Contractors who clear road banks, firebreaks and power-line strips need to shred brush and young trees on ground too steep for a driver. They need a remote-controlled tracked forestry mulcher: one operator stands clear, drives it by radio and leaves mulch behind.

The maker is a steel fabricator with a hydraulics bench. It sells about 150 machines a year through forestry dealers, who deliver on a plant trailer and repair with ordinary workshop tools, so bought components should be catalogue items. A retail price near €90,000 leaves about €50,000 for parts and labour. Tooling made only for this product may cost €20,000 in all.

The machine works full days in dust, chaff and mud, among wire and vines, and pushes against standing stems with all its grip. Thrown debris must be held back. Travel and shredding must stop when the radio link is lost or a stop button on the machine is pressed, even with one failed contact. A crane sometimes sets the whole machine on a terrace. The carrier will later take other tools.

| Target | Limit |
|---|---|
| Trailer bed, between its sides | 3.6 x 1.6 m |
| Height in transport, so that the operator sees over it | at most 1.5 m |
| Mass, ready to work | at most 2,500 kg |
| Slope, in any direction | 55 degrees |
| Mean ground pressure | at most 40 kPa |
| Travel speed | at least 7 km/h |
| Width shredded in one pass | at least 1.1 m |
| Stem diameter | up to 100 mm |
| Tool on the lift, 400 mm ahead of its mounting face | 600 kg |
| Hard work on one tank | at least 3 hours |
| Electrical supply | 12 V |
| Exhaust | EU Stage V |

## Design

**Standing on 55 degrees**

The slope sets the layout. Across 55 degrees, a machine tips when its centre of gravity is higher than half its track width divided by tan 55, which is 1.43. Fixed tracks that just fill the 1.6 m trailer allow 800 / 1.43 = 559 mm. I want more, so the track frames slide: 1,450 mm over the tracks on the trailer and 1,750 mm at work. That allows 875 / 1.43 = 612 mm.

Each frame carries two 76.2 mm square tubes that slide in sleeves through the hull, and one cylinder a side moves it 150 mm. With the whole 21.8 kN on one extended track, 380 mm outside the sleeve, the moment is 8.3 kNm. Even one tube alone, with a modulus of 36 cm³, sees 230 MPa, and S355 bears that. The tubes run on flat acetal liners with shims behind them, because welded sleeves are never true enough to run bare.

The engine must lie low. With its pumps it is 1,140 mm long. Set crosswise, it would have to stand above the tracks, so it lies lengthwise between the hull walls, which are 740 mm apart outside. The oil tank's suctions leave through its floor, well in from the ends, so they stay covered on a slope. The fuel pick-up stands in a swirl pot between two baffles.

**Tracks and their drive**

Rubber tracks 250 mm wide touch the ground over about 1.3 m each. That gives 21.8 kN / 0.65 m² = 33.5 kPa.

Climbing 55 degrees takes 21.8 x sin 55 = 17.9 kN, or 1.9 kNm at each sprocket. The catalogue hub drives give 2.5 kNm continuously and 3.2 kNm at peak. At 100 rpm, 19 teeth of 72 mm pitch make 8.2 km/h. Each hub drive has a spring-applied brake, which holds the machine when pressure or current fails.

I could hang the rollers in pairs on bogies, which share out a stump's load. Those pivots cost money and collect mud, so five rollers a side bolt straight to the frame. One roller may then carry a whole side. Its two double-row bearings hold 29 kN static, 2.7 times that side's weight.

In reverse, both runs of the track pull on the idler: 2 x 3,200 / 0.218 = 29 kN. The tensioner's relief valve opens at 180 bar on a 50 mm piston, which is 35 kN, so the idler stays put.

**Cutting with 42 kW**

Swinging hammers fold back from a thick stem, and each needs a pivot. I choose 24 fixed blades on a tube of 177.8 mm. They stand in a helix, so they don't all strike together, and side by side they cover 1,219 mm. Rings between them reach a radius of 138 mm against 155 mm at the blade tips. That limits the bite to about 17 mm, which helps to keep a small engine from stalling.

The rotor motor gives 30 cc x 300 bar / 20π = 143 Nm, about 135 Nm after losses, at 2,500 rpm. Flywheel energy does the rest: the tube alone stores about 15 kJ.

Each blade is hardened 42CrMo4. It straddles its holder in a groove and backs against a heel, which keeps the cutting force off its one M16 screw. A 0.8 kg blade at 130 mm radius pulls 7 kN, little for a class 10.9 screw. A dealer can change blades one by one.

A motor on the rotor's end would stand at least 250 mm outside the side plate, where stumps hit it. I put it behind the rotor, above the shell, and drive through a toothed belt, in a case that stands out 127 mm. The rotor runs in spherical roller bearings, which forgive a welded housing. The right one locates it; the left floats 3 mm each way. Rings on the side plates' inner faces, round the bearing openings, help to keep wire and vines from the seals.

A fixed hood would either keep the teeth off a standing stem or leave them open all day. Mine hinges through 100 degrees, and its lip then stands about 50 mm behind the teeth. Thirty chain strands close the rear.

Above the hood a push bar leans stems away. At a grip of 0.8 the tracks push 17.4 kN, but if the lugs bite far better they can push 29 kN. Over the 1,316 mm between the horns, counting no help from the braces, that is 29 x 1.316 / 4 = 9.5 kNm. A tube of 76.2 x 50.8 mm, with 25.6 cm³, would see about 370 MPa and bend. So the bar is made of the gauge slides' 76.2 mm square tube, whose 36 cm³ see 265 MPa.

**Lift and crane**

A 600 kg tool, 400 mm ahead of the mounting plate, lies 1,160 mm from the lift pivot: 6.8 kNm. Two 63/35 cylinders pull 39 kN each at 180 bar. At their shortest lever, 201 mm, they give 15.6 kNm. The tilt cylinder gives 6.2 kNm for the 2.8 kNm that the same tool puts on it.

On the crane, the front pair of lifting eyes takes nearly everything, about 10 kN each. The eye's net section beside its hole is 22 x 12.7 mm, so it sees 36 MPa. Knees lead the pull from the front hoop down to the deck, above the lift ears and the nose box.

**Making 150 a year**

Press tools would use up the tooling money, so nearly everything structural is laser-cut S355, folded and welded. The carrier's covers are 2.66 mm sheet. Bends replace welds where the shape allows: the shredding shell is one folded plate. A folded V under its floor closes it into a tube that stiffens the housing against twist.

Only the idler justifies a pattern. At 316 mm diameter, turning it from bar would waste most of the steel, so it is sand cast in ductile iron. Rollers are turned from bar. The lift-pin holes in the hull are bored in line after welding, since heat would pull them out of line.

Engine, pumps, cylinders, hub drives, tracks and cooler are bought.

**Hoses, current and stopping**

Hoses to the track frames hang in bows that open as the tracks widen. The rotor hoses run in one guard through a spring loop on the push frame.

Everything runs on one 12 V rail. The stop circuit has two channels, each with its own contact in the button, its own radio relay and its own power relay. The power relays lie in series and are monitored. When either opens, the pumps return to neutral, the hub brakes close and the engine stops. The lamps stay lit.

**Assembly and service**

The welded hull gets its cooler from behind, engine and pumps from above, and the fuel tank from the left. Lift, track frames, tracks, covers and head follow. Two doors swing up on gas struts. The grille comes off on six screws for cleaning, and the fan reverses to blow chaff out.

**Check against the brief**

- Trailer: met, 3.18 m long and 1.50 m wide over the bolt heads, on a bed of 3.6 x 1.6 m.
- Height: met, 1.36 m with the head down, of 1.5 m allowed.
- Mass: to be weighed. The maker's figure, 2,220 kg with fuel and oil, would meet it.
- Slope: not met yet. Sprocket torque suffices, but at a grip of 0.8 the machine slides from 39 degrees, so 55 depends on the lugs biting. Facing downhill with the head raised, I expect it to tip as well: the load on the front eyes puts the centre of gravity about 0.5 m behind the idlers, so it would have to lie below 500 / 1.43 = 350 mm, and engine and tanks put it higher. On such banks the machine must hang on a winch rope, anchored uphill and fit to hold at least 24.5 x sin 55 = 20.1 kN, since the winch may bring the machine up to 2,500 kg; the winch's brake must close with the hub brakes at every stop. Where the rope must pull to prevent tipping too has to be worked out for each direction of travel, and the winch costs money and some of the spare mass. The tipping angle needs a tilt table, above all facing downhill with the head raised, and the engine's supplier must confirm its lubrication.
- Ground pressure: met, 33.5 kPa. At 2,500 kg it is 24.5 / 0.65 = 37.7 kPa, still under 40.
- Speed: met, 8.2 km/h on the level without leakage; losing a tenth of the flow still leaves 7.4 km/h, and 7 are required.
- Width: met, 1,219 mm against 1,100 mm.
- Stems of 100 mm: to be tested.
- Pushing at one end of the bar: not met yet. A single horn and its stay take the load there, and 29 kN puts 29 x 0.59 / 0.25 = 68 kN on the stay's upper M12 bolt, which shears at about 50 kN. It needs a thicker bolt, or one held on both sides of the stay. The horn's lower M12 bolt takes as much, partly shared between lug and side plate, and must be made thicker too.
- Pushing with all the grip: not met yet. The bar bears 29 kN, but the tilt cylinder doesn't hold it, and horns, stays and bolts aren't worked out for it.
- Tool of 600 kg: to be tested. The cylinders suffice; the arms need a proof load.
- Crane: to be tested. Eyes, hoop and knees need a proof lift.
- Tank: to be tested. About 42 l at an estimated 12 l/h, full load, lasts 3.5 hours.
- Supply: met, 12 V.
- Stage V: the engine has a particulate filter; its certificate is to be confirmed.
- Stopping and debris: to be tested, with the hood open too.
- Price and tooling: not costed. Folded plate, rigid rollers and catalogue hydraulics serve them, but quotes have to show €50,000 a machine and €20,000 of tooling before release.
- Full days in mud and chaff, and repair with ordinary tools: to be tested. Catalogue numbers for the bought parts are still to be settled.

Some weak spots stay open. The rotor pump at 83 l/min and 300 bar puts 41.6 kW into the oil. With its own losses and the fan, that asks more than the engine's 42 kW, so when heavy cutting pulls the engine's speed down, the controller must slow travel and then cut the rotor pump's stroke too. If the lugs grip far better than 0.8, the tracks can push 29 kN. The push bar bears that, but horns, stays and their bolts have to be worked out for it too. The tilt cylinder must be a stronger one, for 29 x 0.71 = 21 kNm then comes on the tilt pivot, and at 210 bar it holds 65 kN x 0.17 m = 11 kNm. Even at a grip of 0.8 it is 17.4 x 0.71 = 12.4 kNm, which the cylinder holds only with the help of the head's weight. A 90 mm bore would hold 134 kN x 0.17 m = 23 kNm, but its barrel, about 105 mm across, would strike the lift's cross tube, which the 75 mm barrel clears by about 7 mm. So the cylinder's pivots, its lugs and the cross tube have to be laid out anew. At full width the tracks run 255 mm outside the housing's opening on each side, over brush not yet cut. Field trials must show whether stubs there throw a track; if they do, the working gauge or the head's width has to change.

The model that follows still lacks the winch and has the weaker tilt cylinder. The winch holds up its release; the stronger cylinder, and horns, stays and bolts fit for 29 kN, must be in place before the stem tests.

design.py (build123d, millimetres) builds the pieces and their assembly, and ends with product, the parts list, where each made piece names the folder of its shop programs. Its other words: bodies: what moves as one, the first standing still; joins: how the copies of a body hold; joints: a tree, each at 0 in the pose drawn; loops: pins that close a linkage; couples: gears, screws, belts and cables; cables: drawn only; order: each copy with the way it comes from, and how far; show: about six seconds of the product at work; yearly: how many are made in a year; spec: the ratings, loads, sizes and flows of such a product; drives: what moves each axis; tools: tool points with their payload. Part 1 of 6:

FILE: design.py
"""Radio-controlled tracked forestry mulcher: diesel carrier on widening rubber tracks, with a fixed-tooth head.

x runs to the machine's left, y rearward from the sprockets' axis, z up from the ground.
Hull and covers are laid out in the frame of the deck (x, v, w), which rises toward the tail.
"""
import functools
import math

from build123d import *


# Stock sheet and plate
T1, T3, T5, T6, T8, T10, T13, T19, T32 = 1.21, 2.66, 4.76, 6.35, 7.94, 9.53, 12.7, 19.05, 31.75
BEND_R = {T3: 3, T5: 10, T6: 15, T8: 25}
CLEAR = {4: 4.5, 6: 6.6, 8: 9, 10: 11, 12: 13.5, 16: 17.5}
PITCH = {3: 0.5, 4: 0.7, 6: 1, 8: 1.25, 10: 1.5, 12: 1.75, 16: 2, 20: 1.5, 22: 1.5, 24: 1.5}
SIDES = {"left": 1, "right": -1}

# Track, in its own side view (y, z)
TRACK_X, TRACK_W, LINK, LINKS = 600, 250, 72, 53
BELT_T, LUG_H, GUIDE_H, GUIDE_IN, GUIDE_OUT = 28, 34, 30, 20, 42
TREAD_Z = BELT_T + LUG_H
SPROCKET_TEETH, SPROCKET_R, IDLER_R, ROLLER_R = 19, 210, 158, 65
SPROCKET_Z, IDLER_Z, ROLLER_Z = TREAD_Z + SPROCKET_R, TREAD_Z + IDLER_R, TREAD_Z + ROLLER_R
CORD = SPROCKET_TEETH * LINK / math.tau - SPROCKET_R
WHEELBASE = LINKS * LINK / 3
for _ in range(8):  # the belt's length sets the idler's place
    RISE = 2 * math.atan((SPROCKET_R - IDLER_R) / WHEELBASE)
    WHEELBASE = (LINKS * LINK - (SPROCKET_R + CORD) * (math.pi + RISE) - (IDLER_R + CORD) * (math.pi - RISE)) / 2
ROLLER_PITCH = 184
ROLLER_Y = [-292 - k * ROLLER_PITCH for k in range(5)]
FRAME_IN, FRAME_SLOPE, FRAME_REAR, FRAME_FRONT, FRAME_TOP = 82, 5, -205, -1362, 394
FRAME_OUT = FRAME_IN + T8
HUB_BOLTS, HUB_PCD, DRUM_D, MOTOR_BOLTS, MOTOR_PCD, MOTOR_D = 9, 205, 160, 6, 190, 150
AXLE_D, WHEEL_BEARING, WHEEL_BEARING_W, COLLAR_L = 25, 52, 18, 18
YOKE_IN, YOKE_H, YOKE_BACK, TENSION_STOP, TENSION_RANGE = 68, 60, 176, -800, (-35, 20)
GAUGE, BEAM, SLEEVE, BEAM_Y = 150, 76.2, 101.6, (-700, -330)
GAUGE_Y, GAUGE_LUG, GAUGE_CLOSED = -520, 40, 330

# Hull and covers, in the deck's frame (x, v, w)
DECK_Z, DECK_PITCH, BELLY_Z = 696, 5.5, 255
BEAM_Z = BELLY_Z + SLEEVE / 2
WALL_X, NOSE_BOX_X, NOSE_BOX_V, BULKHEAD_V, BAY_X = 370, 270, -1275, -800, 340
SIDE_X, EAVE_W, RIDGE_X, ROOF_W, HINGE_X, SPINE_X, SEAM = 535, 468, 320, 520, 268, 27, 4
NOSE_V, NOSE_W = -1300, 350
NOSE_PLAN = [(SPINE_X, NOSE_V), (RIDGE_X, NOSE_V), (450, -1182), (SIDE_X, -978), (SIDE_X, -873)]
HOOP_V, HOOP_W, DOOR_V = (-872, 240), 82, (-822, 272)
FLANK_W, FLARE_V, SHOULDER_V, KEEL_V = -105, 150, 290, 378
TAIL_X, TAIL_V, TAIL_TIP, TAIL_EAVE_W = 480, 628, (665, -258), 272
GUARD_X, GUARD = 640, [(-812, 3), (-548, 3), (-636, 118), (-812, 118)]
LAMP_X, LAMP_V, STACK, STACK_D, BEACON = 180, -1215, (176, -415), 76.2, (-308, 410)
CRANK_W, BELL_V, FOOT_W, ENGINE_FEET = -100, -390, -180, [(s * 285, v) for s in (1, -1) for v in (-455, 20)]
TANK_W, FUEL_TANK, OIL_TANK, FUEL_V, OIL_V, FAN_W, FAN_D = 260, (580, 290), (720, 265), -1130, -640, 35, 440

# Lift, in the side view (y, z)
ARM_X, FORK, PIN_D = 317, 19, 30
EYE_GAP, PIVOT_D, PIVOT_HOLE = 13.5, 20, 12.5  # the small cylinders swing on sleeves: half the fork, sleeve, hole for its bolt
LIFT_PIVOT, LIFT_BASE, LIFT_EYE, LIFT_RANGE = (-860, 315), (-881, 531), (-1390, 325), (-6.5, 20)
TILT_PIVOT, TILT_BASE, TILT_EYE, TILT_RANGE = (-1555, 270), (-1360, 295), (-1546, 541), (-15, 11.5)
CROSS_TUBE, PLATE_Y, PLATE_X, PLATE_Z = (-1452, 236), -1620, 380, (225, 455)

# Head, in the side view (y, z)
CUT_X, HEAD_X = 620, {"left": 730, "right": 760}
CHEEK_X = CUT_X + T13
ROTOR_AT, ROTOR_TUBE, ROTOR_WALL, ROTOR_HALF, RING_R = (-2130, 192), 177.8, 12.7, 610, 138
TEETH, TOOTH_STEP, TOOTH_X, SEAT_R, BLADE_W, BLADE_T, BLADE_BACK, BLADE_EDGE, BLADE_BOLT = 24, 105, 584, 120, 50.8, 22.225, -42, 61, -8
BELT_ANGLE, BELT_CENTRES, BELT_PITCH, PULLEY_TEETH, BELT_W, PULLEY_S = 34, 400, 8, 56, 50, (59, 119)
HOOD_HINGE, HOOD_EYE, HOOD_BASE, HOOD_CYLINDER_X, HOOD_RANGE = (-2160, 408), (-2255, 492), (-1745, 310), 277, (0, 100)
SHELL = [(-2140, 388), (-2020, 366), (-1915, 246), (-1700, 246), (-1700, 185)]
NOSE_TOP, NOSE_FOOT, CHIN, HEEL = (-2322, 288), (-2238, 108), (-2205, 79), (-2059, 73)
CASE = {"left": [NOSE_TOP, (-2061, 415), (-1925, 300), (-1897, 175)],
        "right": [NOSE_TOP, (-2099, 392), (-1900, 525), (-1730, 517), (-1662, 444), (-1675, 315)]}
TOWER_X, TOWER, HOOK_X = 220, [(-1628, 572), (-1830, 529), (-2095, 400)], 345
STAY, PUSH_BAR, PUSH_BAR_DEPTH, BRACE = 25.4, BEAM, BEAM, 38.1  # the push bar is of the gauge slides' tube
HORN_FOOT, STAY_FOOT, STAY_TOP, PUSH_BAR_AT = (-2235, 388), (-2005, 512), (-2100, 962), (-2165, 980)
HORN_X = CHEEK_X + STAY

DECK = Location((0, 0, DECK_Z), (DECK_PITCH, 0, 0))
HOME = Location()
ORANGE, BLACK, COVER_BLACK = "#f79c08 paint", "#1d1d1f paint", "#232325 paint"
S355, S235, SHEET, WEAR, CRMO, C45, STAINLESS = ("structural steel S355", "mild steel S235", "steel DC01", "wear steel 450 HB",
                                                "alloy steel 42CrMo4", "steel C45", "stainless steel 304")


# ---------------------------------------------------------------- places

def sin(degrees):
    return math.sin(math.radians(degrees))


def cos(degrees):
    return math.cos(math.radians(degrees))


def polar(centre, r, degrees):
    return centre[0] + r * cos(degrees), centre[1] + r * sin(degrees)


def circle_of(pcd, count, start=0, centre=(0, 0)):
    return [polar(centre, pcd / 2, start + 360 * k / count) for k in range(count)]


def between(a, b, share):
    return tuple(p + (q - p) * share for p, q in zip(a, b))


def along(a, b, distance, left=0):
    """The point so far from a toward b, and so far to the left of that line."""
    du, dv = (b[0] - a[0]) / math.dist(a, b), (b[1] - a[1]) / math.dist(a, b)
    return a[0] + du * distance - dv * left, a[1] + dv * distance + du * left


def beside(path, left):
    """A polyline moved to its left."""
    moved = [along(path[0], path[1], 0, left)]
    for a, b, c in zip(path, path[1:], path[2:]):
        turn = math.atan2(c[1] - b[1], c[0] - b[0]) - math.atan2(b[1] - a[1], b[0] - a[0])
        moved.append(along(b, c, left * math.tan(turn / 2), left))
    return moved + [along(path[-1], path[-2], 0, -left)]


def height(a, b, u):
    """The point of the line through a and b whose first coordinate is u."""
    return between(a, b, (u - a[0]) / (b[0] - a[0]))


def in_deck(y, z):
    return y * cos(DECK_PITCH) + (z - DECK_Z) * sin(DECK_PITCH), (z - DECK_Z) * cos(DECK_PITCH) - y * sin(DECK_PITCH)


def off_deck(x, v, w):
    return x, v * cos(DECK_PITCH) - w * sin(DECK_PITCH), DECK_Z + v * sin(DECK_PITCH) + w * cos(DECK_PITCH)


def belly_w(v):
    return (BELLY_Z - DECK_Z - v * sin(DECK_PITCH)) / cos(DECK_PITCH)


def facing(point, way, x_dir=None):
    """A place whose z points that way."""
    return Location(Plane(origin=point, z_dir=way, x_dir=x_dir))


def outward(s, x, at):
    """A place at x from the middle on side s, whose z points out of that side."""
    return facing((s * x, *at), (s, 0, 0), (0, 1, 0))


def upright(s, x, t):
    """The place of a plate, drawn in the side view, that fills x to x + t on side s."""
    return Location(Plane.YZ.offset(x if s > 0 else -x - t))


def across(y):
    """The place of a plate, drawn in the front view, whose rear face lies at y."""
    return facing((0, y, 0), (0, -1, 0), (1, 0, 0))


def sloping(a, b, x=0):
    """A place at a in the side view: x across the machine, y toward b."""
    return facing((x, *a), (0, a[1] - b[1], b[0] - a[0]), (1, 0, 0))


def opposite(place, t=0):
    """The same place on the other side; with t, for a plate of that thickness, turned over."""
    plane, flip = Plane(place), lambda p: Vector(-p.X, p.Y, p.Z)
    return facing(flip(plane.origin + plane.z_dir * t), flip(plane.z_dir) * (-1 if t else 1), flip(plane.x_dir))


def pair(places, t=0):
    return [*places, *(opposite(p, t) for p in places)]


def on_deck(places):
    return [DECK * p for p in places]


# ---------------------------------------------------------------- sketches and features

def anticlockwise(points):
    area = sum(a[0] * b[1] - b[0] * a[1] for a, b in zip(points, [*points[1:], points[0]]))
    return list(points) if area >= 0 else list(points)[::-1]


def chained(corners, place):
    """A face from corners that are a point, or the start, middle and end of an arc."""
    edges = []
    for corner, following in zip(corners, [*corners[1:], corners[0]]):
        if len(corner) == 3:
            edges.append(Edge.make_three_point_arc(*corner))
        if math.dist(corner[-1], following[0]) > 1e-6:
            edges.append(Edge.make_line(corner[-1], following[0]))
    return Face(Wire(edges)).moved(place)


def outline(points, place=HOME, r=0):
    """A polygon of corners (u, v) or (u, v, radius)."""
    points, corners = anticlockwise(points), []
    for a, b, c in zip([points[-1], *points], points, [*points[1:], points[0]]):
        radius, (a, b, c) = b[2] if len(b) > 2 else r, (a[:2], b[:2], c[:2])
        turn = (math.atan2(c[1] - b[1], c[0] - b[0]) - math.atan2(b[1] - a[1], b[0] - a[0]) + math.pi) % math.tau - math.pi
        if not radius or abs(turn) < 1e-3:
            corners.append([b])
            continue
        back = radius * math.tan(abs(turn) / 2)
        centre = along(b, c, back, math.copysign(radius, turn))
        corners.append([along(b, a, back), along(centre, b, radius), along(b, c, back)])
    return chained(corners, place)


def wrapped(circles, place=HOME):
    """The outline of a band laid round circles (u, v, radius); a negative radius is a hollow."""
    circles, corners = anticlockwise(circles), []
    heading = lambda a, b: math.atan2(b[1] - a[1], b[0] - a[0]) - math.asin((b[2] - a[2]) / math.dist(a[:2], b[:2]))
    for a, b, c in zip([circles[-1], *circles], circles, [*circles[1:], circles[0]]):
        start, way = heading(a, b), math.copysign(1, b[2])
        turn = way * (way * (heading(b, c) - start) % math.tau)
        arc = [(b[0] + b[2] * math.sin(start + turn * k), b[1] - b[2] * math.cos(start + turn * k)) for k in (0, 0.5, 1)]
        corners.append(arc if b[2] else arc[:1])
    return chained(corners, place)


def oblong(u0, u1, v0, v1):
    return [(u0, v0), (u1, v0), (u1, v1), (u0, v1)]


def square(side, centre=(0, 0), turn=0):
    return circle_of(side * math.sqrt(2), 4, 45 + turn, centre)


def symmetric(half):
    return [*half, *((-p[0], *p[1:]) for p in reversed(half))]


def slot(a, b, width, place=HOME):
    return wrapped([(*a, width / 2), (*b, width / 2)], place)


def window(*faces, depth=40):
    """Cuts the faces through the plate that they lie on."""
    extrude(list(faces), depth, both=True, mode=Mode.SUBTRACT)


def pierce(d, *points):
    """Holes through a flat plate."""
    with Locations(*[(*p[:2], 0) for p in points]):
        Cylinder(d / 2, 90, mode=Mode.SUBTRACT)


def drill(d, places, depth=20):
    """Holes along the shanks of screws that stand at the places."""
    with Locations(*[p * Pos(0, 0, 1) for p in places]):
        Cylinder(d / 2, depth + 1, align=(Align.CENTER, Align.CENTER, Align.MAX), mode=Mode.SUBTRACT)


def rod(a, b, d, mode=Mode.ADD):
    add(Solid.make_cylinder(d / 2, math.dist(a, b), Plane(origin=a, z_dir=Vector(b) - Vector(a))), mode=mode)


def block(x, y, z, r=0, mode=Mode.ADD):
    extrude(outline(oblong(*sorted(x), *sorted(y)), Pos(0, 0, min(z)), r), abs(z[1] - z[0]), mode=mode)


def hexagon(flats, z0, z1, mode=Mode.ADD):
    extrude(outline(circle_of(flats / cos(30), 6), Pos(0, 0, z0)), z1 - z0, mode=mode)


def turned(profile, mode=Mode.ADD):
    """A profile of (radius, z) revolved about z."""
    revolve(outline(profile, Location(Plane.XZ)), Axis.Z, mode=mode)


def ring(bore, outside, z0, z1, edge=0, inner_edge=0):
    """The profile of a ring, with chamfers on its outer and inner edges."""
    wall = lambda r, c: [(r - c, z0), (r, z0 + abs(c)), (r, z1 - abs(c)), (r - c, z1)] if c else [(r, z0), (r, z1)]
    return wall(outside / 2, edge) + wall(bore / 2, -inner_edge)[::-1]


def folded(t, inward, *facets):
    """Sheet folded on the brake. Facets are polygons in space, on one face of the sheet; the metal lies toward inward
    from the first. Each further facet begins with two points on an edge of an earlier one, where it is bent."""
    r, facets = BEND_R[t], [[Vector(p) for p in f] for f in facets]
    middle = lambda f: sum(f, Vector()) / len(f)
    first = sum(((a - facets[0][0]).cross(b - facets[0][0]) for a, b in zip(facets[0][1:], facets[0][2:])), Vector()).normalized()
    normals, bends = [first * math.copysign(1, first.dot(Vector(inward)))], []
    for k, child in enumerate(facets[1:], 1):
        a, line = child[0], (child[1] - child[0]).normalized()
        off = lambda p: (p - a) - line * (p - a).dot(line)
        i = next(i for i, f in enumerate(facets) if sum(off(p).length < 1e-4 for p in f) >= 2)
        arrives, leaves = -off(middle(facets[i])).normalized(), off(middle(child)).normalized()
        angle, axis, outside = arrives.get_angle(leaves), arrives.cross(leaves).normalized(), leaves.dot(normals[i]) > 0
        normals.append(normals[i].rotate(Axis((0, 0, 0), axis), angle))
        radius = r + t * outside
        bends.append((i, k, a, arrives, leaves, axis, angle, radius * (1 if outside else -1), radius * math.tan(math.radians(angle / 2))))

    def trimmed(facet, at, way):
        kept = []
        for p, q in zip(facet, [*facet[1:], facet[0]]):
            dp, dq = (p - at).dot(way), (q - at).dot(way)
            kept += [p] * (dp >= 0) + ([p + (q - p) * (dp / (dp - dq))] if dp * dq < 0 else [])
        return kept

    for i, k, a, arrives, leaves, *_, back in bends:
        facets[i], facets[k] = trimmed(facets[i], a - arrives * back, -arrives), trimmed(facets[k], a + leaves * back, leaves)
    solids = [Solid.extrude(Face(Wire.make_polygon(f)), n * t) for f, n in zip(facets, normals)]
    for i, k, a, arrives, leaves, axis, angle, radius, back in bends:
        spans = [[(p - a).dot(axis) for p in facets[j] if abs((p - a).dot(way) - back) < 1e-5] for j, way in ((i, -arrives), (k, leaves))]
        p, q = (a - arrives * back + axis * u for u in (max(map(min, spans)), min(map(max, spans))))
        section = Face(Wire.make_polygon([p, q, q + normals[i] * t, p + normals[i] * t]))
        solids.append(Solid.revolve(section, angle, Axis(p + normals[i] * radius, axis)))
    add(solids[0].fuse(*solids[1:], tol=1e-4))


def strip(t, left, path, span, axis="x"):
    """A band folded along a path, the metal on its left (1) or right (-1): a path in the side view for "x", in the front view for "y"."""
    point = lambda p, u: (u, *p) if axis == "x" else (p[0], u, p[1])
    inward = Vector(point(along(path[0], path[1], 0, left), 0)) - Vector(point(path[0], 0))
    folded(t, inward, *[[point(a, span[0]), point(a, span[1]), point(b, span[1]), point(b, span[0])] for a, b in zip(path, path[1:])])


def tray(t, u, v, depth):
    """An open box on z = 0: a floor and four walls, the corners left open for the weld."""
    floor, gap = oblong(-u / 2, u / 2, -v / 2, v / 2), BEND_R[t] + t + 0.5
    ends = [(along(a, b, gap), along(b, a, gap)) for a, b in zip(floor, [*floor[1:], floor[0]])]
    folded(t, (0, 0, 1), [(*p, 0) for p in floor], *[[(*a, 0), (*b, 0), (*b, depth), (*a, depth)] for a, b in ends])


def box_section(side, wall, length, r, depth=None):
    """Square tube along z from 0; with a depth along x, oblong tube."""
    u, v = (depth or side) / 2, side / 2
    extrude(outline(oblong(-u, u, -v, v), r=r), length)
    extrude(outline(oblong(wall - u, u - wall, wall - v, v - wall), r=max(r - wall, 0)), length, mode=Mode.SUBTRACT)


def mirrored(part):
    with BuildPart() as p:
        add(mirror(part, Plane.YZ, mode=Mode.PRIVATE))
    return p.part


# ---------------------------------------------------------------- list of pieces

PIECES, COPIES = {}, {}


def on(body, places):
    return [(body, p) for p in (places if isinstance(places, list) else [places])]


def hull(places=HOME):
    return on("hull", on_deck(places if isinstance(places, list) else [places]))


def each_side(body, places):
    """Copies on the left and the right body of that name; places(s) gives those of side s."""
    return [copy for side, s in SIDES.items() for copy in on(body.format(side), places(s))]


def listed(name, entry, copies):
    PIECES[name], COPIES[name] = entry, copies
    return functools.cache


def made(name, material, finish, copies):
    return listed(name, {"folder": name.lower().replace(" ", "_"), "material": material, "finish": finish}, copies)


def bought(name, sold_as, material, finish, kg, copies, threads=(), **words):
    entry = {"bought": sold_as, "material": material, "finish": finish, "grams": round(kg * 1000), **words}
    return listed(name, entry | ({"threads": list(threads)} if threads else {}), copies)


def thread(d, start, end, male=False):
    return {"male": male, "d": d, "pitch": PITCH[d], "from": list(start), "to": list(end)}


def places(name):
    return [p for _, p in COPIES[name]]


HEX = {6: (10, 4), 8: (13, 5.3), 10: (16, 6.4), 12: (18, 7.5), 16: (24, 10)}  # across flats, head height


def shank(d, length):
    turned([(0, 0), (d / 2, 0), (d / 2, 0.6 - length), (d / 2 - 0.6, -length), (0, -length)])


@functools.cache
def make_hex_bolt(d, length):
    flats, head = HEX[d]
    with BuildPart() as p:
        hexagon(flats, 0, head)
        turned([(0, 0), (flats, 0), (flats, head - 0.3 * flats), (flats / 2 - 0.1, head), (0, head)], Mode.INTERSECT)
        shank(d, length)
    return p.part


@functools.cache
def make_cap_screw(d, length):
    with BuildPart() as p:
        turned([(0, 0), (0.75 * d, 0), (0.75 * d, 0.9 * d), (0.66 * d, d), (0, d)])
        hexagon({3: 2.5, 4: 3, 6: 5, 8: 6, 12: 10, 16: 14}[d], 0.45 * d, d, Mode.SUBTRACT)
        shank(d, length)
    return p.part


@functools.cache
def make_countersunk_screw(d, length):
    with BuildPart() as p:
        turned([(0, 0), (1.12 * d, 0), (0, -1.12 * d)])
        shank(d, length)
        hexagon(d * 2 / 3, -0.36 * d, 0, Mode.SUBTRACT)
    return p.part


@functools.cache
def make_flange_screw(length):
    with BuildPart() as p:
        turned([(0, 0), (7.1, 0), (7.1, 1.1), (4.9, 2), (0, 2)])
        hexagon(HEX[6][0], 1, 6.6)
        shank(6, length)
    return p.part


@functools.cache
def make_lock_nut(d):
    nut, insert = {6: (5.2, 7), 12: (10.8, 14.4)}[d]
    with BuildPart() as p:
        hexagon(HEX[d][0], 0, nut)
        turned([(0, nut), (0.47 * HEX[d][0], nut), (0.4 * HEX[d][0], insert), (0, insert)])
        pierce(d, (0, 0))
    return p.part


@functools.cache
def make_thin_nut(d):
    with BuildPart() as p:
        hexagon(HEX[d][0], 0, d / 2)
        pierce(d, (0, 0))
    return p.part


CLINCH_HOLE = 8.7


@functools.cache
def make_clinch_nut():
    with BuildPart() as p:
        turned([(3, -0.9), (CLINCH_HOLE / 2, -0.9), (CLINCH_HOLE / 2, 0), (5.5, 0), (5.5, 4), (3, 4)])
    return p.part


def lip_seal(bore, outside, width):
    with BuildPart() as p:
        turned([(bore / 2, 1.5), (bore / 2 + 2, 0), (outside / 2, 0), (outside / 2, width), (outside / 2 - 2, width), (outside / 2 - 2, 2), (bore / 2 + 3, 2),
                (bore / 2 + 3, width - 1), (bore / 2, width - 2)])
    return p.part


def grommet(hole, bore, t, rim=2):
    """In a sheet that lies under z = 0."""
    r, lip = hole / 2, hole / 2 + rim
    with BuildPart() as p:
        turned([(bore / 2, -t - 2), (lip, -t - 2, 1), (lip, -t), (r, -t), (r, 0), (lip, 0), (lip, 2, 1), (bore / 2, 2)])
    return p.part


def nut_places(screws, grip):
    """Behind so much metal, on the screws that stand at those places."""
    return [at * Pos(0, 0, -grip) * Rot(180, 0, 0) for at in screws]


# Every screw without a lock nut goes in with medium thread-locking compound.
def hex_bolts(name, d, length, copies, grade=None):
    listed(name, {"bought": f"ISO4017 M{d}x{length}" + (f" class {grade}" if grade else ""), "finish": "zinc steel"}, copies)


def cap_screws(name, d, length, copies):
    listed(name, {"bought": f"ISO4762 M{d}x{length}", "finish": "blackened steel"}, copies)


def clinch_nuts(name, copies):
    listed(name, {"bought": "CLINCH M6", "finish": "zinc steel"}, copies)


def lock_nuts(name, d, copies):
    listed(name, {"bought": f"ISO7040 M{d}", "finish": "zinc steel"}, copies)


def flange_screws(name, length, copies):
    bought(name, f"hex flange bolt M6 x {length}, class 8.8, zinc plated, DIN 6921", "steel, class 8.8", "zinc steel", 0.007, copies,
           [thread(6, (0, 0, 0), (0, 0, -length), True)])


# Hydraulic cylinders: the rear pin lies along y at the origin, and the rod points to +x.
# The ends of each stroke are the stops of its joint.
# bore, rod, tube, pin, width of the rear eye, width of the rod's eye, stroke, pin to pin when closed
LIFT_CYLINDER = (63, 35, 75, PIN_D, 91, 36, 100, 474)
TILT_CYLINDER = (63, 32, 75, PIN_D, 91, 36, 85, 270)
HOOD_CYLINDER = (40, 25, 50, PIVOT_D, 25, 25, 180, 362)
GAUGE_CYLINDER = (50, 25, 60, PIVOT_D, 25, 25, GAUGE, GAUGE_CLOSED)
NECK_L, BASE_L, PISTON_L, GLAND_L, PORT_H, PIPED_PORT = 34, 16, 34, 42, 9, 93


def cylinder_name(size):
    """The lift's holding valves sit in the valve block, where the float coil can open them."""
    fitted = "with a steel pipe to the front port" if size == LIFT_CYLINDER else "with load-holding valve"
    return f"hydraulic cylinder {size[0]}/{size[1]} x {size[6]}, eye ends for {size[3]} mm pins, 210 bar, {fitted}"


def cylinder_eye(x, neck, pin, width):
    extrude(wrapped([(x, 0, pin), (x + neck, pin * 0.6, 0), (x + neck, -pin * 0.6, 0)], across(width / 2)), width, dir=(0, -1, 0))
    rod((x, -width, 0), (x, width, 0), pin + 0.2, Mode.SUBTRACT)


def barrel_length(size):
    return NECK_L + BASE_L + PISTON_L + size[6] + GLAND_L


def port_place(size, end):
    """The mouth of the rear (0) or front (1) port. Ports face +z; the tilt cylinder's face sideways, clear of the hull's nose."""
    x = (NECK_L + BASE_L, PIPED_PORT if size == LIFT_CYLINDER else barrel_length(size) - GLAND_L)[end]
    return Rot((180 * end - 90) * (size == TILT_CYLINDER), 0, 0) * Pos(x, 0, size[2] / 2 + PORT_H)


def cylinder_barrel(size):
    bore, rod_d, tube, pin, eye_w, _, stroke, _ = size
    front = barrel_length(size)
    with BuildPart() as p:
        rod((NECK_L, 0, 0), (front, 0, 0), tube)
        chamfer(p.edges().filter_by(GeomType.CIRCLE), 2)
        cylinder_eye(0, NECK_L + 8, pin, eye_w)
        with Locations(port_place(size, 0), port_place(size, 1)):
            Cylinder(11, tube / 2 + PORT_H, align=(Align.CENTER, Align.CENTER, Align.MAX))
        if size == LIFT_CYLINDER:
            rod((front - GLAND_L, 0, 0), (front - GLAND_L, 0, tube / 2 + PORT_H + 2), 22)
            rod((PIPED_PORT, 0, tube / 2 + 3), (front - GLAND_L, 0, tube / 2 + 3), 10)
        rod((NECK_L + BASE_L, 0, 0), (front - GLAND_L, 0, 0), bore, Mode.SUBTRACT)
        rod((front - GLAND_L, 0, 0), (front, 0, 0), rod_d + 0.1, Mode.SUBTRACT)
    return p.part


def cylinder_rod(size):
    bore, rod_d, _, pin, _, eye_w, _, closed = size
    tail = NECK_L + BASE_L
    with BuildPart() as p:
        rod((tail, 0, 0), (tail + PISTON_L, 0, 0), bore - 0.1)
        rod((tail, 0, 0), (closed - pin + 2, 0, 0), rod_d)
        cylinder_eye(closed, -pin - 5, pin, eye_w)
    return p.part


def aimed(x, base, eye):
    """A cylinder's place between two pins of the side view, its z upward."""
    du, dv = eye[0] - base[0], eye[1] - base[1]
    return facing((x, *base), (0, dv, -du), (0, du, dv))


def stroked(size, x, base, eye):
    return aimed(x, base, eye) * Pos(math.dist(base, eye) - size[7], 0, 0)


# ---------------------------------------------------------------- track units

def frame_top(y):
    return y, FRAME_TOP + (y - FRAME_REAR) * math.tan(math.radians(FRAME_SLOPE))


def wheel_ends(s, distance, at):
    return [outward(s, TRACK_X + distance, at), outward(-s, distance - TRACK_X, at)]


def on_track(distance, out):
    """The place so far along the cords from under the sprocket and so far outside the running face; z points out of the loop."""
    distance %= LINKS * LINK
    top = 90 + math.degrees(RISE)
    for centre, r, start, end in (((0, SPROCKET_Z), SPROCKET_R, -90, top), (IDLER_AT, IDLER_R, top, 270)):
        arc = math.radians(end - start) * (r + CORD)
        if distance <= arc + WHEELBASE + 1e-6:
            angle = start + (end - start) * min(distance / arc, 1)
            point = polar(polar(centre, r + out, angle), max(distance - arc, 0), angle + 90)
            return facing((*point, 0), (cos(angle), sin(angle), 0), (-sin(angle), cos(angle), 0))
        distance -= arc + WHEELBASE


IDLER_AT, SPROCKET_AT = (-WHEELBASE, IDLER_Z), (0, SPROCKET_Z)


@bought("Track", "high-lug rubber track 250 x 72 x 53, steel cords and forged cores", "rubber", "#2a2a2b rubber", 88,
        each_side("{} frame", lambda s: upright(s, TRACK_X, 0)))
def make_track():
    loop = lambda out: wrapped([(*SPROCKET_AT, SPROCKET_R + out), (*IDLER_AT, IDLER_R + out)])
    frustum = lambda low, high, z0, z1: Solid.make_loft([outline(low, Pos(0, 0, z0)).outer_wire(), outline(high, Pos(0, 0, z1)).outer_wire()], True)
    edge = TRACK_W / 2
    lugs = [frustum([(-9, s * 16), (43, s * 16), (9, s * (edge - 1)), (-43, s * (edge - 1))],
                    [(8, s * 22), (22, s * 22), (-6.2, s * (edge - 12.3)), (-20.2, s * (edge - 12.3))], -8, LUG_H + 3) for s in (1, -1)]
    guides = [frustum(oblong(-9, 9, s * (GUIDE_IN + 4), s * (GUIDE_OUT - 4)), oblong(-17, 17, s * GUIDE_IN, s * GUIDE_OUT), -GUIDE_H, 2) for s in (1, -1)]
    with BuildPart() as p:
        extrude(loop(BELT_T) - loop(0), edge, both=True)
        add([lug.moved(on_track((k + half / 2) * LINK, BELT_T)) for k in range(LINKS) for half, lug in enumerate(lugs)])
        extrude(loop(BELT_T + LUG_H), TRACK_W, both=True, mode=Mode.INTERSECT)
        add([guide.moved(on_track((k + 0.5) * LINK, 0)) for k in range(LINKS) for guide in guides])
        with Locations(*[on_track(k * LINK, BELT_T / 2) for k in range(LINKS)]):
            Box(44, 28, BELT_T + 10, mode=Mode.SUBTRACT)  # the sprocket's teeth enter between the cores
    return p.part


BLANKS = [(ROLLER_Y[1] - ROLLER_PITCH / 2, 168), (ROLLER_Y[3] - ROLLER_PITCH / 2, 170), (-1110, 124)]
HATCH, HATCH_SCREWS = oblong(-664, -518, 208, 338), [(-645, 320), (-537, 226)]
DRIVE_BOLTS = circle_of(MOTOR_PCD, MOTOR_BOLTS, 0, SPROCKET_AT)
TENSION_HOSE, HOSE_HOLE, BAND_R, BAND_W = (-905, 292), 22, 120, 70


def cheek_outline(rear):
    scallops = [c for y in ROLLER_Y[::-1] for c in ((y, ROLLER_Z, 32), (y + ROLLER_PITCH / 2, 112, -32))][:-1]
    return wrapped([(*frame_top(FRAME_FRONT), 0), (FRAME_FRONT + 18, 150, 18), (-1190, 96, -32), (-1118, 123, 30), *scallops, *rear, (*frame_top(FRAME_REAR), 0)])


@made("Outer cheek", S355, BLACK, each_side("{} frame", lambda s: upright(s, TRACK_X + FRAME_IN, T8)))
def make_outer_cheek():
    with BuildPart() as p:
        extrude(cheek_outline([(FRAME_REAR - 8, 138, 10), (*SPROCKET_AT, -236)]), T8)
        pierce(CLEAR[12], *[(y, ROLLER_Z) for y in ROLLER_Y])
        pierce(12, *BLANKS)
        pierce(8, *HATCH_SCREWS)
        window(outline(oblong(-630, -552, 226, 320), r=15))
    return p.part


@made("Inner cheek", S355, BLACK, each_side("{} frame", lambda s: upright(s, TRACK_X - FRAME_OUT, T8)))
def make_inner_cheek():
    with BuildPart() as p:
        extrude(cheek_outline([(*SPROCKET_AT, BAND_R + 10)]), T8)
        pierce(CLEAR[12], *[(y, ROLLER_Z) for y in ROLLER_Y], *DRIVE_BOLTS)
        pierce(MOTOR_D + 0.6, SPROCKET_AT)
        pierce(HOSE_HOLE, TENSION_HOSE)
        window(*[outline(square(BEAM + 0.4, (y, BEAM_Z)), r=BEAM_R) for y in BEAM_Y])
    return p.part


@bought("Cheek grommet", "open rubber grommet 22 x 16 for 8 mm plate", "rubber EPDM", "black rubber", 0.004,
        each_side("{} frame", lambda s: outward(-s, FRAME_OUT - TRACK_X, TENSION_HOSE)), flexible=True)
def make_cheek_grommet():
    return grommet(HOSE_HOLE, 16, T8, 1.2)


def on_frame(s, y):
    return sloping(frame_top(y), frame_top(0), s * TRACK_X)


@made("Frame top", S355, BLACK, each_side("{} frame", lambda s: on_frame(s, FRAME_FRONT)))
def make_frame_top():
    length, edge = (FRAME_REAR - FRAME_FRONT - 10) / cos(FRAME_SLOPE), FRAME_OUT - 3
    with BuildPart() as p:
        extrude(outline(symmetric([(YOKE_IN, 290, 20), (YOKE_IN, 0), (edge, 0), (edge, length)])), T8)  # notched for the idler
        window(slot((-25, 412), (25, 412), 14))
    return p.part


@made("Frame web", S355, BLACK, each_side("{} frame", lambda s: [Pos(s * TRACK_X, 0, IDLER_Z) * across(TENSION_STOP + T19)]))
def make_frame_web():  # takes the tensioner's thrust
    with BuildPart() as p:
        extrude(outline(oblong(-FRAME_IN, FRAME_IN, -32, frame_top(TENSION_STOP)[1] - IDLER_Z - 0.2)), T19)
        pierce(CLEAR[16], (0, 0))
    return p.part


@made("Gauge web", S355, BLACK, each_side("{} frame", lambda s: Pos(s * TRACK_X, 0, 0) * across(GAUGE_Y + T10 / 2)))
def make_gauge_web():  # leads the gauge cylinder's thrust into the top plate
    with BuildPart() as p:
        extrude(outline(oblong(-FRAME_IN, FRAME_IN, ROLLER_Z + ROLLER_R + 10, frame_top(GAUGE_Y - T10 / 2)[1])), T10)
    return p.part


@made("Hub band", S355, BLACK, each_side("{} frame", lambda s: [Pos(s * (TRACK_X - FRAME_OUT - BAND_W / 2), *SPROCKET_AT) * Rot(0, turn, 0) for turn in (0, 180)]))
def make_hub_band():  # two of them stiffen the inner cheek round the hub motor, against the track's pull
    with BuildPart() as p:
        strip(T6, -1, [(-470, 94), (50, BAND_R), (BAND_R, 50), (BAND_R, 0)], (-BAND_W / 2, BAND_W / 2))
    return p.part


RIB_L, RIBS = 490, [((-1330, 276), FRAME_SLOPE), ((-1330, 191), 1)]


def on_cheek(s, at, t, turn=0):
    return upright(s, TRACK_X + FRAME_OUT, t) * Pos(*at) * Rot(0, 0, turn)


@made("Frame rib", S355, BLACK, each_side("{} frame", lambda s: [on_cheek(s, at, T10, turn) for at, turn in RIBS]))
def make_frame_rib():
    with BuildPart() as p:
        extrude(slot((0, 0), (RIB_L, 0), 18), T10)
    return p.part


@made("Frame doubler", S355, BLACK, each_side("{} frame", lambda s: on_cheek(s, (0, 0), T5)))
def make_frame_doubler():
    with BuildPart() as p:
        extrude(outline([(-1312, 212), (-1050, 217), (-1050, 280), (-1312, 257)], r=12), T5)
    return p.part


@made("Frame hatch", S235, BLACK, each_side("{} frame", lambda s: on_cheek(s, (0, 0), T3)))
def make_frame_hatch():
    with BuildPart() as p:
        extrude(outline(HATCH, r=22), T3)
        pierce(CLEAR[8], *HATCH_SCREWS)
    return p.part


hex_bolts("Hatch bolt", 8, 12, each_side("{} frame", lambda s: [outward(s, TRACK_X + FRAME_OUT + T3, at) for at in HATCH_SCREWS]))
hex_bolts("Blanking bolt", 12, 10, each_side("{} frame", lambda s: [outward(s, TRACK_X + FRAME_OUT, at) for at in BLANKS]))


@made("Ring pad", S355, BLACK, each_side("{} frame", lambda s: on_cheek(s, (0, 0), T5)))
def make_ring_pad():
    with BuildPart() as p:
        extrude(outline([(-376, 228), (-250, 228), (-246, 372), (-335, 364), (-376, 318)], r=14), T5)
    return p.part


@bought("Lashing ring", "weld-on lashing ring 2 t with sprung saddle", "mild steel S235", BLACK, 0.45,
        each_side("{} frame", lambda s: [facing((s * (TRACK_X + FRAME_OUT + pad), *at), (s, 0, 0), (0, -1, 0)) for pad, at in ((0, (-980, 250)), (T5, (-282, 280)))]))
def make_lashing_ring():
    with BuildPart() as p:
        extrude(wrapped([(4, -20, 12), (30, 0, 32), (4, 20, 12)], Pos(0, 0, 3)) - wrapped([(9, -15, 4), (30, 0, 19), (9, 15, 4)], Pos(0, 0, 3)), 13)
        fillet(p.edges().filter_by(Plane.XY), 3.5)
        extrude(outline([(-22, 0), (18, 0), (10, 24, 8), (-14, 24, 8)], across(14)), 28)
    return p.part


SLIDER_Y, SLIDER_IN, SLIDER_BOLTS = -665, 52, [(-32, 30), (32, 30)]


def slider_places(s, inner, t):
    return [on_frame(s, SLIDER_Y) * Pos(0, 0, T8) * upright(side * s, inner, t) for side in (1, -1)]


@made("Slider bracket", S355, BLACK, each_side("{} frame", lambda s: slider_places(s, SLIDER_IN + T19, T8)))
def make_slider_bracket():
    with BuildPart() as p:
        extrude(outline([(-66, 0), (66, 0), (66, 50, 10), (-66, 50, 10)]), T8)
        pierce(CLEAR[10], *SLIDER_BOLTS)
    return p.part


@made("Track slider", WEAR, BLACK, each_side("{} frame", lambda s: slider_places(s, SLIDER_IN, T19)))
def make_track_slider():
    with BuildPart() as p:
        extrude(outline(symmetric([(60, 10, 8), (75, 36, 10), (125, 30, 4), (128, 44, 4), (80, 65, 60)])), T19)
        pierce(10, *SLIDER_BOLTS)
    return p.part


hex_bolts("Slider bolt", 10, 25, each_side("{} frame", lambda s: [on_frame(s, SLIDER_Y) * Pos(0, 0, T8) * outward(side * s, SLIDER_IN + T19 + T8, at)
                                                                  for side in (1, -1) for at in SLIDER_BOLTS]))

# Rollers and idlers share their collars and seals. One roller bears 29 kN on its ball bearings, a whole side of the machine at 2.7 g;
# the idler, which takes the tensioner's thrust, has roller bearings of the same size.
# The end bolts clamp collars and inner rings to the axle's shoulders. The seats are deeper than the outer rings stand, so the balls are never clamped.
ROLLER_HALF, IDLER_HALF, GROOVE = 72, 65, (GUIDE_IN - 3, GUIDE_OUT + 3)
ROLLER_SEAT, IDLER_SEAT = FRAME_IN - COLLAR_L, YOKE_IN - COLLAR_L
ROLLER_WAIST, HUB_BORE, LEAD_IN, RIM_EDGE, END_PLAY = ROLLER_R - GUIDE_H - 4, 44, 1, 2, 0.5


def both_ends(half):
    return [*half, *((r, -z, *rest) for r, z, *rest in reversed(half))]


def bearing_seat(face, seat):
    r, floor = (WHEEL_BEARING - 0.016) / 2, seat - WHEEL_BEARING_W - END_PLAY  # N7: the outer ring turns under the load
    return [(HUB_BORE / 2, floor), (r, floor), (r, face - LEAD_IN), (r + LEAD_IN, face)]


ROLLER_BEARING_SEAT, IDLER_BEARING_SEAT = bearing_seat(ROLLER_HALF, ROLLER_SEAT), bearing_seat(IDLER_HALF, IDLER_SEAT)


def wheels(body, places_of):
    """Copies for each roller, on the body of that name."""
    return [copy for side, s in SIDES.items() for k, y in enumerate(ROLLER_Y, 1) for copy in on(body.format(side, k), places_of(s, (y, ROLLER_Z)))]


@made("Roller", C45, BLACK, wheels("{} roller {}", lambda s, at: outward(s, TRACK_X, at)))
def make_roller():
    with BuildPart() as p:
        turned(both_ends([*ROLLER_BEARING_SEAT, (ROLLER_R - RIM_EDGE, ROLLER_HALF), (ROLLER_R, ROLLER_HALF - RIM_EDGE), (ROLLER_R, GROOVE[1]), (ROLLER_WAIST, GROOVE[1])]))
    return p.part


IDLER_DISH, IDLER_HUB, IDLER_RIM, IDLER_WEB = 2, 42, 113, 10  # draft, radii of the hub and the rim, half the web
IDLER_FACE, IDLER_ROOT = [(IDLER_HUB + IDLER_DISH, IDLER_WEB, 8), (IDLER_RIM - IDLER_DISH, IDLER_WEB, 8)], IDLER_R - GUIDE_H - 3


@made("Idler", "ductile iron", BLACK, each_side("{} idler", lambda s: outward(s, TRACK_X, IDLER_AT)))
def make_idler():
    with BuildPart() as p:
        turned(both_ends([*IDLER_BEARING_SEAT, (IDLER_HUB, IDLER_HALF), *IDLER_FACE, (IDLER_RIM, IDLER_HALF), (IDLER_R - RIM_EDGE, IDLER_HALF), (IDLER_R, IDLER_HALF - RIM_EDGE),
                          (IDLER_R, GROOVE[1]), (IDLER_ROOT, GROOVE[1]), (IDLER_ROOT, GROOVE[0]), (IDLER_R, GROOVE[0])]))
    return p.part


def in_rollers(body, out):
    """Copies so far outside the outer faces of the bearings."""
    return wheels(body, lambda s, at: wheel_ends(s, ROLLER_SEAT + out, at))


def in_idlers(body, out):
    return each_side(body, lambda s: wheel_ends(s, IDLER_SEAT + out, IDLER_AT))


DOUBLE_ROW = "double-row ball bearing 4205, 25 x 52 x 18, 14.6 kN static"
IDLER_BEARING = "spherical roller bearing 22205 C3, 25 x 52 x 18, 44 kN static"


@bought("Wheel bearing inner", DOUBLE_ROW, "bearing steel 100Cr6", "steel", 0.06, in_rollers("{} frame", -WHEEL_BEARING_W))
def make_wheel_bearing_inner():
    with BuildPart() as p:
        turned(ring(AXLE_D, 34.2, 0, WHEEL_BEARING_W, 0, 0.6))
    return p.part


@bought("Wheel bearing outer", DOUBLE_ROW, "bearing steel 100Cr6", "steel", 0.1, in_rollers("{} roller {}", -WHEEL_BEARING_W))
def make_wheel_bearing_outer():
    with BuildPart() as p:
        turned(ring(34.4, WHEEL_BEARING, 0, WHEEL_BEARING_W, 0.6))
    return p.part


@bought("Idler bearing inner", IDLER_BEARING, "bearing steel 100Cr6", "steel", 0.06, in_idlers("{} yoke", -WHEEL_BEARING_W))
def make_idler_bearing_inner():
    return make_wheel_bearing_inner()


@bought("Idler bearing outer", IDLER_BEARING, "bearing steel 100Cr6", "steel", 0.12, in_idlers("{} idler", -WHEEL_BEARING_W))
def make_idler_bearing_outer():
    return make_wheel_bearing_outer()


COLLAR_D, COLLAR_BORE, COLLAR_EDGE, COLLAR_FIT = 32, AXLE_D + 0.1, 0.5, COLLAR_L - 0.1  # the wheel slides in between the painted cheeks


@bought("Wheel seal", "cassette mud seal 32 x 52 x 7, NBR, three lips", "rubber NBR", "black rubber", 0.015, in_rollers("{} roller {}", 0.5) + in_idlers("{} idler", 0.5))
def make_wheel_seal():  # keeps mud out of the wheel, which is packed with grease for life
    return lip_seal(COLLAR_D, WHEEL_BEARING, 7)


@made("Axle collar", C45, "blackened steel", in_rollers("{} frame", 0) + in_idlers("{} yoke", 0))
def make_axle_collar():  # hardened and ground, for the seal runs on it
    with BuildPart() as p:
        turned(ring(COLLAR_BORE, COLLAR_D, 0, COLLAR_FIT, COLLAR_EDGE))
    return p.part


AXLE_BAR, AXLE_FIT, END_THREAD, SINK_D = 31.75, AXLE_D - 0.02, 30, 27


def end_hole(d, z, way=1):
    """A blind tapped hole in the end of a round piece: the thread, then the tap drill and its point."""
    core = (d - PITCH[d]) / 2
    turned([(0, z), (d / 2, z), (d / 2, z - way * END_THREAD), (core, z - way * END_THREAD), (core, z - way * (END_THREAD + 8)),
            (0, z - way * (END_THREAD + 8 + core * 0.36))], Mode.SUBTRACT)


def axle_end(seat, slot_depth=0):
    """From the axle's end, which stops short of the cheek or of its slot's floor, to the shoulder behind the bearing."""
    r, end, shoulder = AXLE_FIT / 2, seat + COLLAR_L + slot_depth - END_PLAY, seat - WHEEL_BEARING_W
    return [(r - LEAD_IN, end), (r, end - LEAD_IN), (r, shoulder), (AXLE_BAR / 2, shoulder)]


def axle(seat, slot_depth=0):
    end = axle_end(seat, slot_depth)[0][1]
    with BuildPart() as p:
        turned(both_ends([(0, end), *axle_end(seat, slot_depth)]))
        end_hole(12, end)
        end_hole(12, -end, -1)
    return p.part


@made("Roller axle", C45, "blackened steel", wheels("{} frame", lambda s, at: outward(s, TRACK_X, at)))
def make_roller_axle():
    return axle(ROLLER_SEAT)


WASHER_T = 3


@bought("Roller washer", "washer 13 x 37 x 3, ISO 7093, painted", "steel", BLACK, 0.022, wheels("{} frame", lambda s, at: wheel_ends(s, FRAME_OUT, at)))
def make_roller_washer():
    with BuildPart() as p:
        turned(ring(13, 37, 0, WASHER_T))
    return p.part


hex_bolts("Roller bolt", 12, 35, wheels("{} frame", lambda s, at: wheel_ends(s, FRAME_OUT + WASHER_T, at)))


YOKE_FRONT, YOKE_SLOT_W, YOKE_SLOT_DEPTH = -45, AXLE_D + 0.1, 5


@made("Idler axle", C45, "blackened steel", each_side("{} yoke", lambda s: outward(s, TRACK_X, IDLER_AT)))
def make_idler_axle():
    return axle(IDLER_SEAT, YOKE_SLOT_DEPTH)


listed("Idler screw", {"bought": "ISO10642 M12x30", "finish": "blackened steel"}, each_side("{} yoke", lambda s: wheel_ends(s, YOKE_IN + T13 - 0.06, IDLER_AT)))


def yoke_arm_blank():
    with BuildPart() as p:
        extrude(outline([(YOKE_FRONT, -YOKE_H / 2, 8), (YOKE_BACK, -YOKE_H / 2), (YOKE_BACK, YOKE_H / 2), (YOKE_FRONT, YOKE_H / 2, 8)]), T13)
        with Locations((0, 0, T13)):
            CounterSinkHole(CLEAR[12] / 2, SINK_D / 2, counter_sink_angle=90)  # the screw's head clears the cheek
    return p.part


@made("Yoke arm", S355, BLACK, each_side("{} yoke", lambda s: wheel_ends(s, YOKE_IN, IDLER_AT)))
def make_yoke_arm():  # the track pulls the axle's end home in the slot
    with BuildPart() as p:
        add(yoke_arm_blank())
        extrude(slot((0, 0), (YOKE_FRONT, 0), YOKE_SLOT_W), YOKE_SLOT_DEPTH, mode=Mode.SUBTRACT)
    return p.part


BRIDGE = (50.8, 38.1)  # stock flat bar
YOKE_Y, BRIDGE_HALF = YOKE_BACK + BRIDGE[1] - WHEELBASE, YOKE_IN + 6


@made("Yoke bridge", S355, BLACK, each_side("{} yoke", lambda s: Pos(s * TRACK_X, 0, IDLER_Z) * across(YOKE_Y)))
def make_yoke_bridge():
    with BuildPart() as p:
        block((-BRIDGE_HALF, BRIDGE_HALF), (-BRIDGE[0] / 2, BRIDGE[0] / 2), (0, BRIDGE[1]))
        pierce(CLEAR[16], (0, 0))
    return p.part


RAIL, RAIL_L = 12.7, 250


@made("Yoke rail", S235, BLACK, each_side("{} frame", lambda s: [across(FRAME_FRONT + RAIL_L) * Pos(s * TRACK_X + side * (FRAME_IN - RAIL / 2), IDLER_Z + level * (YOKE_H + RAIL + 0.8) / 2)
                                                                  for side in (s, -s) for level in (1, -1)]))
def make_yoke_rail():
    with BuildPart() as p:
        extrude(outline(square(RAIL)), RAIL_L)
    return p.part


# The tensioner is fed at 60 bar through a check valve, and gives way only at its relief valve: 180 bar, 35 kN.
# In reverse the idler takes twice the track's pull, 29.4 kN at the sprocket's peak torque.
TENSIONER = "hydraulic track tensioning cylinder 50/30 x 55, with check valve, 180 bar relief valve and recoil accumulator"
TENSIONER_L, TENSIONER_PORT = TENSION_STOP - YOKE_Y, (0, 52, 45)
tensioner_at = lambda s: Pos(s * TRACK_X, 0, IDLER_Z) * across(TENSION_STOP)

@bought("Tensioner barrel", TENSIONER, "steel", BLACK, 5.2, each_side("{} frame", tensioner_at), [thread(16, (0, 0, 0), (0, 0, 26))])
def make_tensioner_barrel():
    floor, front = 110, 220
    with BuildPart() as p:
        turned(ring(0, 62, 0, front, 2))
        block((-20, 20), (20, TENSIONER_PORT[1]), (25, 125), 4)  # valves
        rod((0, 54, 120), (0, 54, front - 10), 44)  # accumulator
        rod((0, 0, floor + TENSION_RANGE[0]), (0, 0, floor + PISTON_L + TENSION_RANGE[1]), 50, Mode.SUBTRACT)
        rod((0, 0, floor), (0, 0, front), 30.1, Mode.SUBTRACT)
        rod((0, 0, 0), (0, 0, 26), 16, Mode.SUBTRACT)
    return p.part


@bought("Tensioner rod", TENSIONER, "steel", "chrome", 1.6, each_side("{} yoke", tensioner_at), [thread(16, (0, 0, TENSIONER_L), (0, 0, TENSIONER_L - 26))])
def make_tensioner_rod():
    with BuildPart() as p:
        rod((0, 0, 110), (0, 0, 110 + PISTON_L), 49.9)
        rod((0, 0, 110), (0, 0, TENSIONER_L), 30)
        rod((0, 0, TENSIONER_L - 26), (0, 0, TENSIONER_L), 16, Mode.SUBTRACT)
    return p.part


hex_bolts("Yoke bolt", 16, 60, each_side("{} yoke", lambda s: Pos(s * TRACK_X, 0, IDLER_Z) * across(YOKE_Y - BRIDGE[1])))
hex_bolts("Tensioner bolt", 16, 40, each_side("{} frame", lambda s: facing((s * TRACK_X, TENSION_STOP + T19, IDLER_Z), (0, 1, 0))))

HUB_DRIVE = "hub drive: 30 cc piston motor, 325 bar, planetary gearbox 24:1, spring-applied disc brake, face seal"
hub_at = lambda s: outward(s, TRACK_X, SPROCKET_AT)


@bought("Hub motor", HUB_DRIVE, "cast iron", BLACK, 24, each_side("{} frame", hub_at),
        [thread(12, (*at, -FRAME_IN), (*at, 22 - FRAME_IN)) for at in circle_of(MOTOR_PCD, MOTOR_BOLTS)])
def make_hub_motor():
    with BuildPart() as p:
        turned([(0, -185), (52, -185), (60, -175), (60, -125), (MOTOR_D / 2 - 1, -105), (MOTOR_D / 2, -104), (MOTOR_D / 2, -FRAME_IN), (110, -FRAME_IN),
                (110, 22 - FRAME_IN), (78, 22 - FRAME_IN), (78, -40), (45, -40), (45, 60), (0, 60)])
        for y in (-24, 24):
            rod((0, y, -155), (-62, y, -155), 28)  # pressure ports
            rod((0, y, -122), (-66, y, -122), 18)  # case drain, brake release
        drill(12, [Pos(*at, 22 - FRAME_IN) for at in circle_of(MOTOR_PCD, MOTOR_BOLTS)], 22)
    return p.part


@bought("Hub drum", HUB_DRIVE, "cast iron", BLACK, 19, each_side("{} sprocket", hub_at),
        [thread(12, (*at, -T19 / 2), (*at, -T19 / 2 - 22)) for at in circle_of(HUB_PCD, HUB_BOLTS)])
def make_hub_drum():
    seat, r = -T19 / 2, DRUM_D / 2
    with BuildPart() as p:
        turned([(0, 60.1), (45.05, 60.1), (45.05, -39.9), (r, -39.9), (r, seat - 22), (118, seat - 22), (118, seat), (r, seat), (r, 101), (r - 4, 105),
                (r - 12, 105), (r - 12, 101), (r - 17, 101), (r - 19, 104), (0, 104)])
        drill(12, [Pos(*at, seat) for at in circle_of(HUB_PCD, HUB_BOLTS)], 22)
        for at in [(0, 0), polar((0, 0), 42, 40), polar((0, 0), 42, -40)]:
            rod((*at, 100), (*at, 107), 18)  # oil plugs
            rod((*at, 102), (*at, 107), 8, Mode.SUBTRACT)
    return p.part


@made("Sprocket", WEAR, BLACK, each_side("{} sprocket", lambda s: upright(s, TRACK_X - T19 / 2, T19) * Pos(*SPROCKET_AT)))
def make_sprocket():
    root, tip, step = SPROCKET_R - 0.2, SPROCKET_R + 22, 360 / SPROCKET_TEETH
    corners = []
    for k in range(SPROCKET_TEETH):
        a = k * step - 90
        corners += [[polar((0, 0), tip, a + share) for share in (-1.9, 0, 1.9)], [polar((0, 0), root, a + share) for share in (4.6, step / 2, step - 4.6)]]
    with BuildPart() as p:
        extrude(chained(corners, HOME), T19)
        pierce(DRUM_D + 0.4, (0, 0))
        pierce(CLEAR[12], *circle_of(HUB_PCD, HUB_BOLTS))
        with BuildSketch():
            for a in range(0, 360, 60):
                SlotArc(CenterArc((0, 0), 158, a - 16, 32), 32)
        extrude(amount=T19, mode=Mode.SUBTRACT)  # mud escapes here
    return p.part


cap_screws("Sprocket screw", 12, 40, each_side("{} sprocket", lambda s: [outward(s, TRACK_X + T19 / 2, at) for at in circle_of(HUB_PCD, HUB_BOLTS, 0, SPROCKET_AT)]))
hex_bolts("Hub motor bolt", 12, 25, each_side("{} frame", lambda s: [outward(-s, FRAME_OUT - TRACK_X, at) for at in DRIVE_BOLTS]), "10.9")

# Gauge slides, of hot-finished tube without an inner seam. Four flat liners in each sleeve overlap at its corners and so keep each other up.
# The shim behind each is chosen at assembly, from none to 3 mm, to take up the tubes' tolerance, the welding and later the wear
BEAM_L, SLEEVE_L, SLEEVE_IN = TRACK_X + FRAME_IN - 5, 2 * WALL_X, SLEEVE / 2 - T6
BEAM_R, SLEEVE_R, LINER, LINER_EDGE, LINER_TAB, LINER_L = 9, 10, (-42, 38), 2, 50, SLEEVE_L + 2 * T6


@made("Gauge beam", S355, BLACK, each_side("{} frame", lambda s: [outward(-s, -TRACK_X - FRAME_IN, (y, BEAM_Z)) for y in BEAM_Y]))
def make_gauge_beam():
    with BuildPart() as p:
        box_section(BEAM, T6, BEAM_L, BEAM_R)
    return p.part


sleeves = on("hull", [outward(1, -SLEEVE_L / 2, (y, BEAM_Z)) for y in BEAM_Y])


@made("Gauge sleeve", S355, ORANGE, sleeves)
def make_gauge_sleeve():
    with BuildPart() as p:
        box_section(SLEEVE, T6, SLEEVE_L, SLEEVE_R)
    return p.part


def on_sleeve_walls(depth):
    return [(body, at * Rot(0, 0, turn) * facing((0, depth - SLEEVE_IN, SLEEVE_L / 2), (0, 1, 0), (0, 0, 1))) for body, at in sleeves for turn in range(0, 360, 90)]


def tabbed_strip(width, t):
    """The tab at each end lies in a notch of the stop."""
    with BuildPart() as p:
        block((-SLEEVE_L / 2, SLEEVE_L / 2), width, (0, t))
        block((-LINER_L / 2, LINER_L / 2), (-LINER_TAB / 2, LINER_TAB / 2), (0, t))
    return p.part


@made("Gauge liner", "acetal (POM)", "black plastic", on_sleeve_walls(T1))
def make_gauge_liner():
    with BuildPart() as p:
        add(tabbed_strip(LINER, T5))
        top = p.edges().filter_by(Axis.Y).group_by(Axis.Z)[-1].sort_by(Axis.X)
        chamfer([top[0], top[-1]], LINER_EDGE)  # leads the beam in
    return p.part


@made("Liner shim", SHEET, "zinc steel", on_sleeve_walls(0))
def make_liner_shim():
    return tabbed_strip((-40, 40), T1)


STOP_SCREWS = oblong(-66, 66, -30, 30)


@made("Liner stop", S355, ORANGE, each_side("hull", lambda s: [outward(s, WALL_X, (y, BEAM_Z)) for y in BEAM_Y]))
def make_liner_stop():  # shuts liners and shims in, and holds them by their tabs
    with BuildPart() as p:
        extrude(outline(oblong(-80, 80, -SLEEVE / 2 - 2, SLEEVE / 2 + 2), r=10), T6)
        window(outline(square(BEAM + 4), r=BEAM_R))
        for turn in (0, 90):
            window(outline(oblong(-LINER_TAB / 2 - 0.3, LINER_TAB / 2 + 0.3, -SLEEVE_IN - 1.5, SLEEVE_IN + 1.5), Rot(0, 0, turn), 1))
        pierce(CLEAR[6], *STOP_SCREWS)
    return p.part


flange_screws("Liner screw", 12, on("hull", [at * Pos(*screw, T6) for at in places("Liner stop") for screw in STOP_SCREWS]))
GAUGE_EYE_X = TRACK_X - FRAME_OUT - GAUGE_LUG
GAUGE_BASE_X = GAUGE_EYE_X - GAUGE_CLOSED


def gauge_lugs(z):
    return (each_side("{} frame", lambda s: facing((s * GAUGE_EYE_X, GAUGE_Y, z), (0, 0, 1), (s, 0, 0)))
            + each_side("hull", lambda s: facing((s * GAUGE_BASE_X, GAUGE_Y, z), (0, 0, 1), (-s, 0, 0))))


def gauge_lug(hole):
    with BuildPart() as p:
        extrude(wrapped([(0, 0, 24), (GAUGE_LUG, -32, 0), (GAUGE_LUG, 32, 0)]), T13)
        pierce(hole, (0, 0))
    return p.part


@made("Upper gauge lug", S355, BLACK, gauge_lugs(BEAM_Z + EYE_GAP))
def make_upper_gauge_lug():
    return gauge_lug(PIVOT_HOLE)


@made("Lower gauge lug", S355, BLACK, gauge_lugs(BEAM_Z - EYE_GAP - T13))
def make_lower_gauge_lug():
    return gauge_lug(12)


hex_bolts("Gauge bolt", 12, 55, gauge_lugs(BEAM_Z + EYE_GAP + T13))
ANCHOR_X = GAUGE_BASE_X - GAUGE_LUG - T19


@made("Gauge anchor", S355, ORANGE, each_side("hull", lambda s: upright(s, ANCHOR_X, T19) * Pos(GAUGE_Y, BELLY_Z)))
def make_gauge_anchor():
    with BuildPart() as p:
        extrude(outline(symmetric([(100, 0), (100, 20), (45, 95, 10)])), T19)
    return p.part


@made("Anchor web", S355, ORANGE, on("hull", [Pos(0, 0, BELLY_Z) * across(GAUGE_Y + y + T10 / 2) for y in (-34, 34)]))
def make_anchor_web():  # joins the two anchors into a box
    with BuildPart() as p:
        extrude(outline(oblong(-ANCHOR_X, ANCHOR_X, 0, 88)), T10)
    return p.part


gauge_cylinder_at = lambda s: facing((s * GAUGE_BASE_X, GAUGE_Y, BEAM_Z), (0, 1, 0), (s, 0, 0))


@bought("Gauge barrel", cylinder_name(GAUGE_CYLINDER), "steel", BLACK, 3.2, each_side("hull", gauge_cylinder_at))
def make_gauge_barrel():
    return cylinder_barrel(GAUGE_CYLINDER)


@bought("Gauge rod", cylinder_name(GAUGE_CYLINDER), "steel", "chrome", 1.4, each_side("{} frame", gauge_cylinder_at))
def make_gauge_rod():
    return cylinder_rod(GAUGE_CYLINDER)
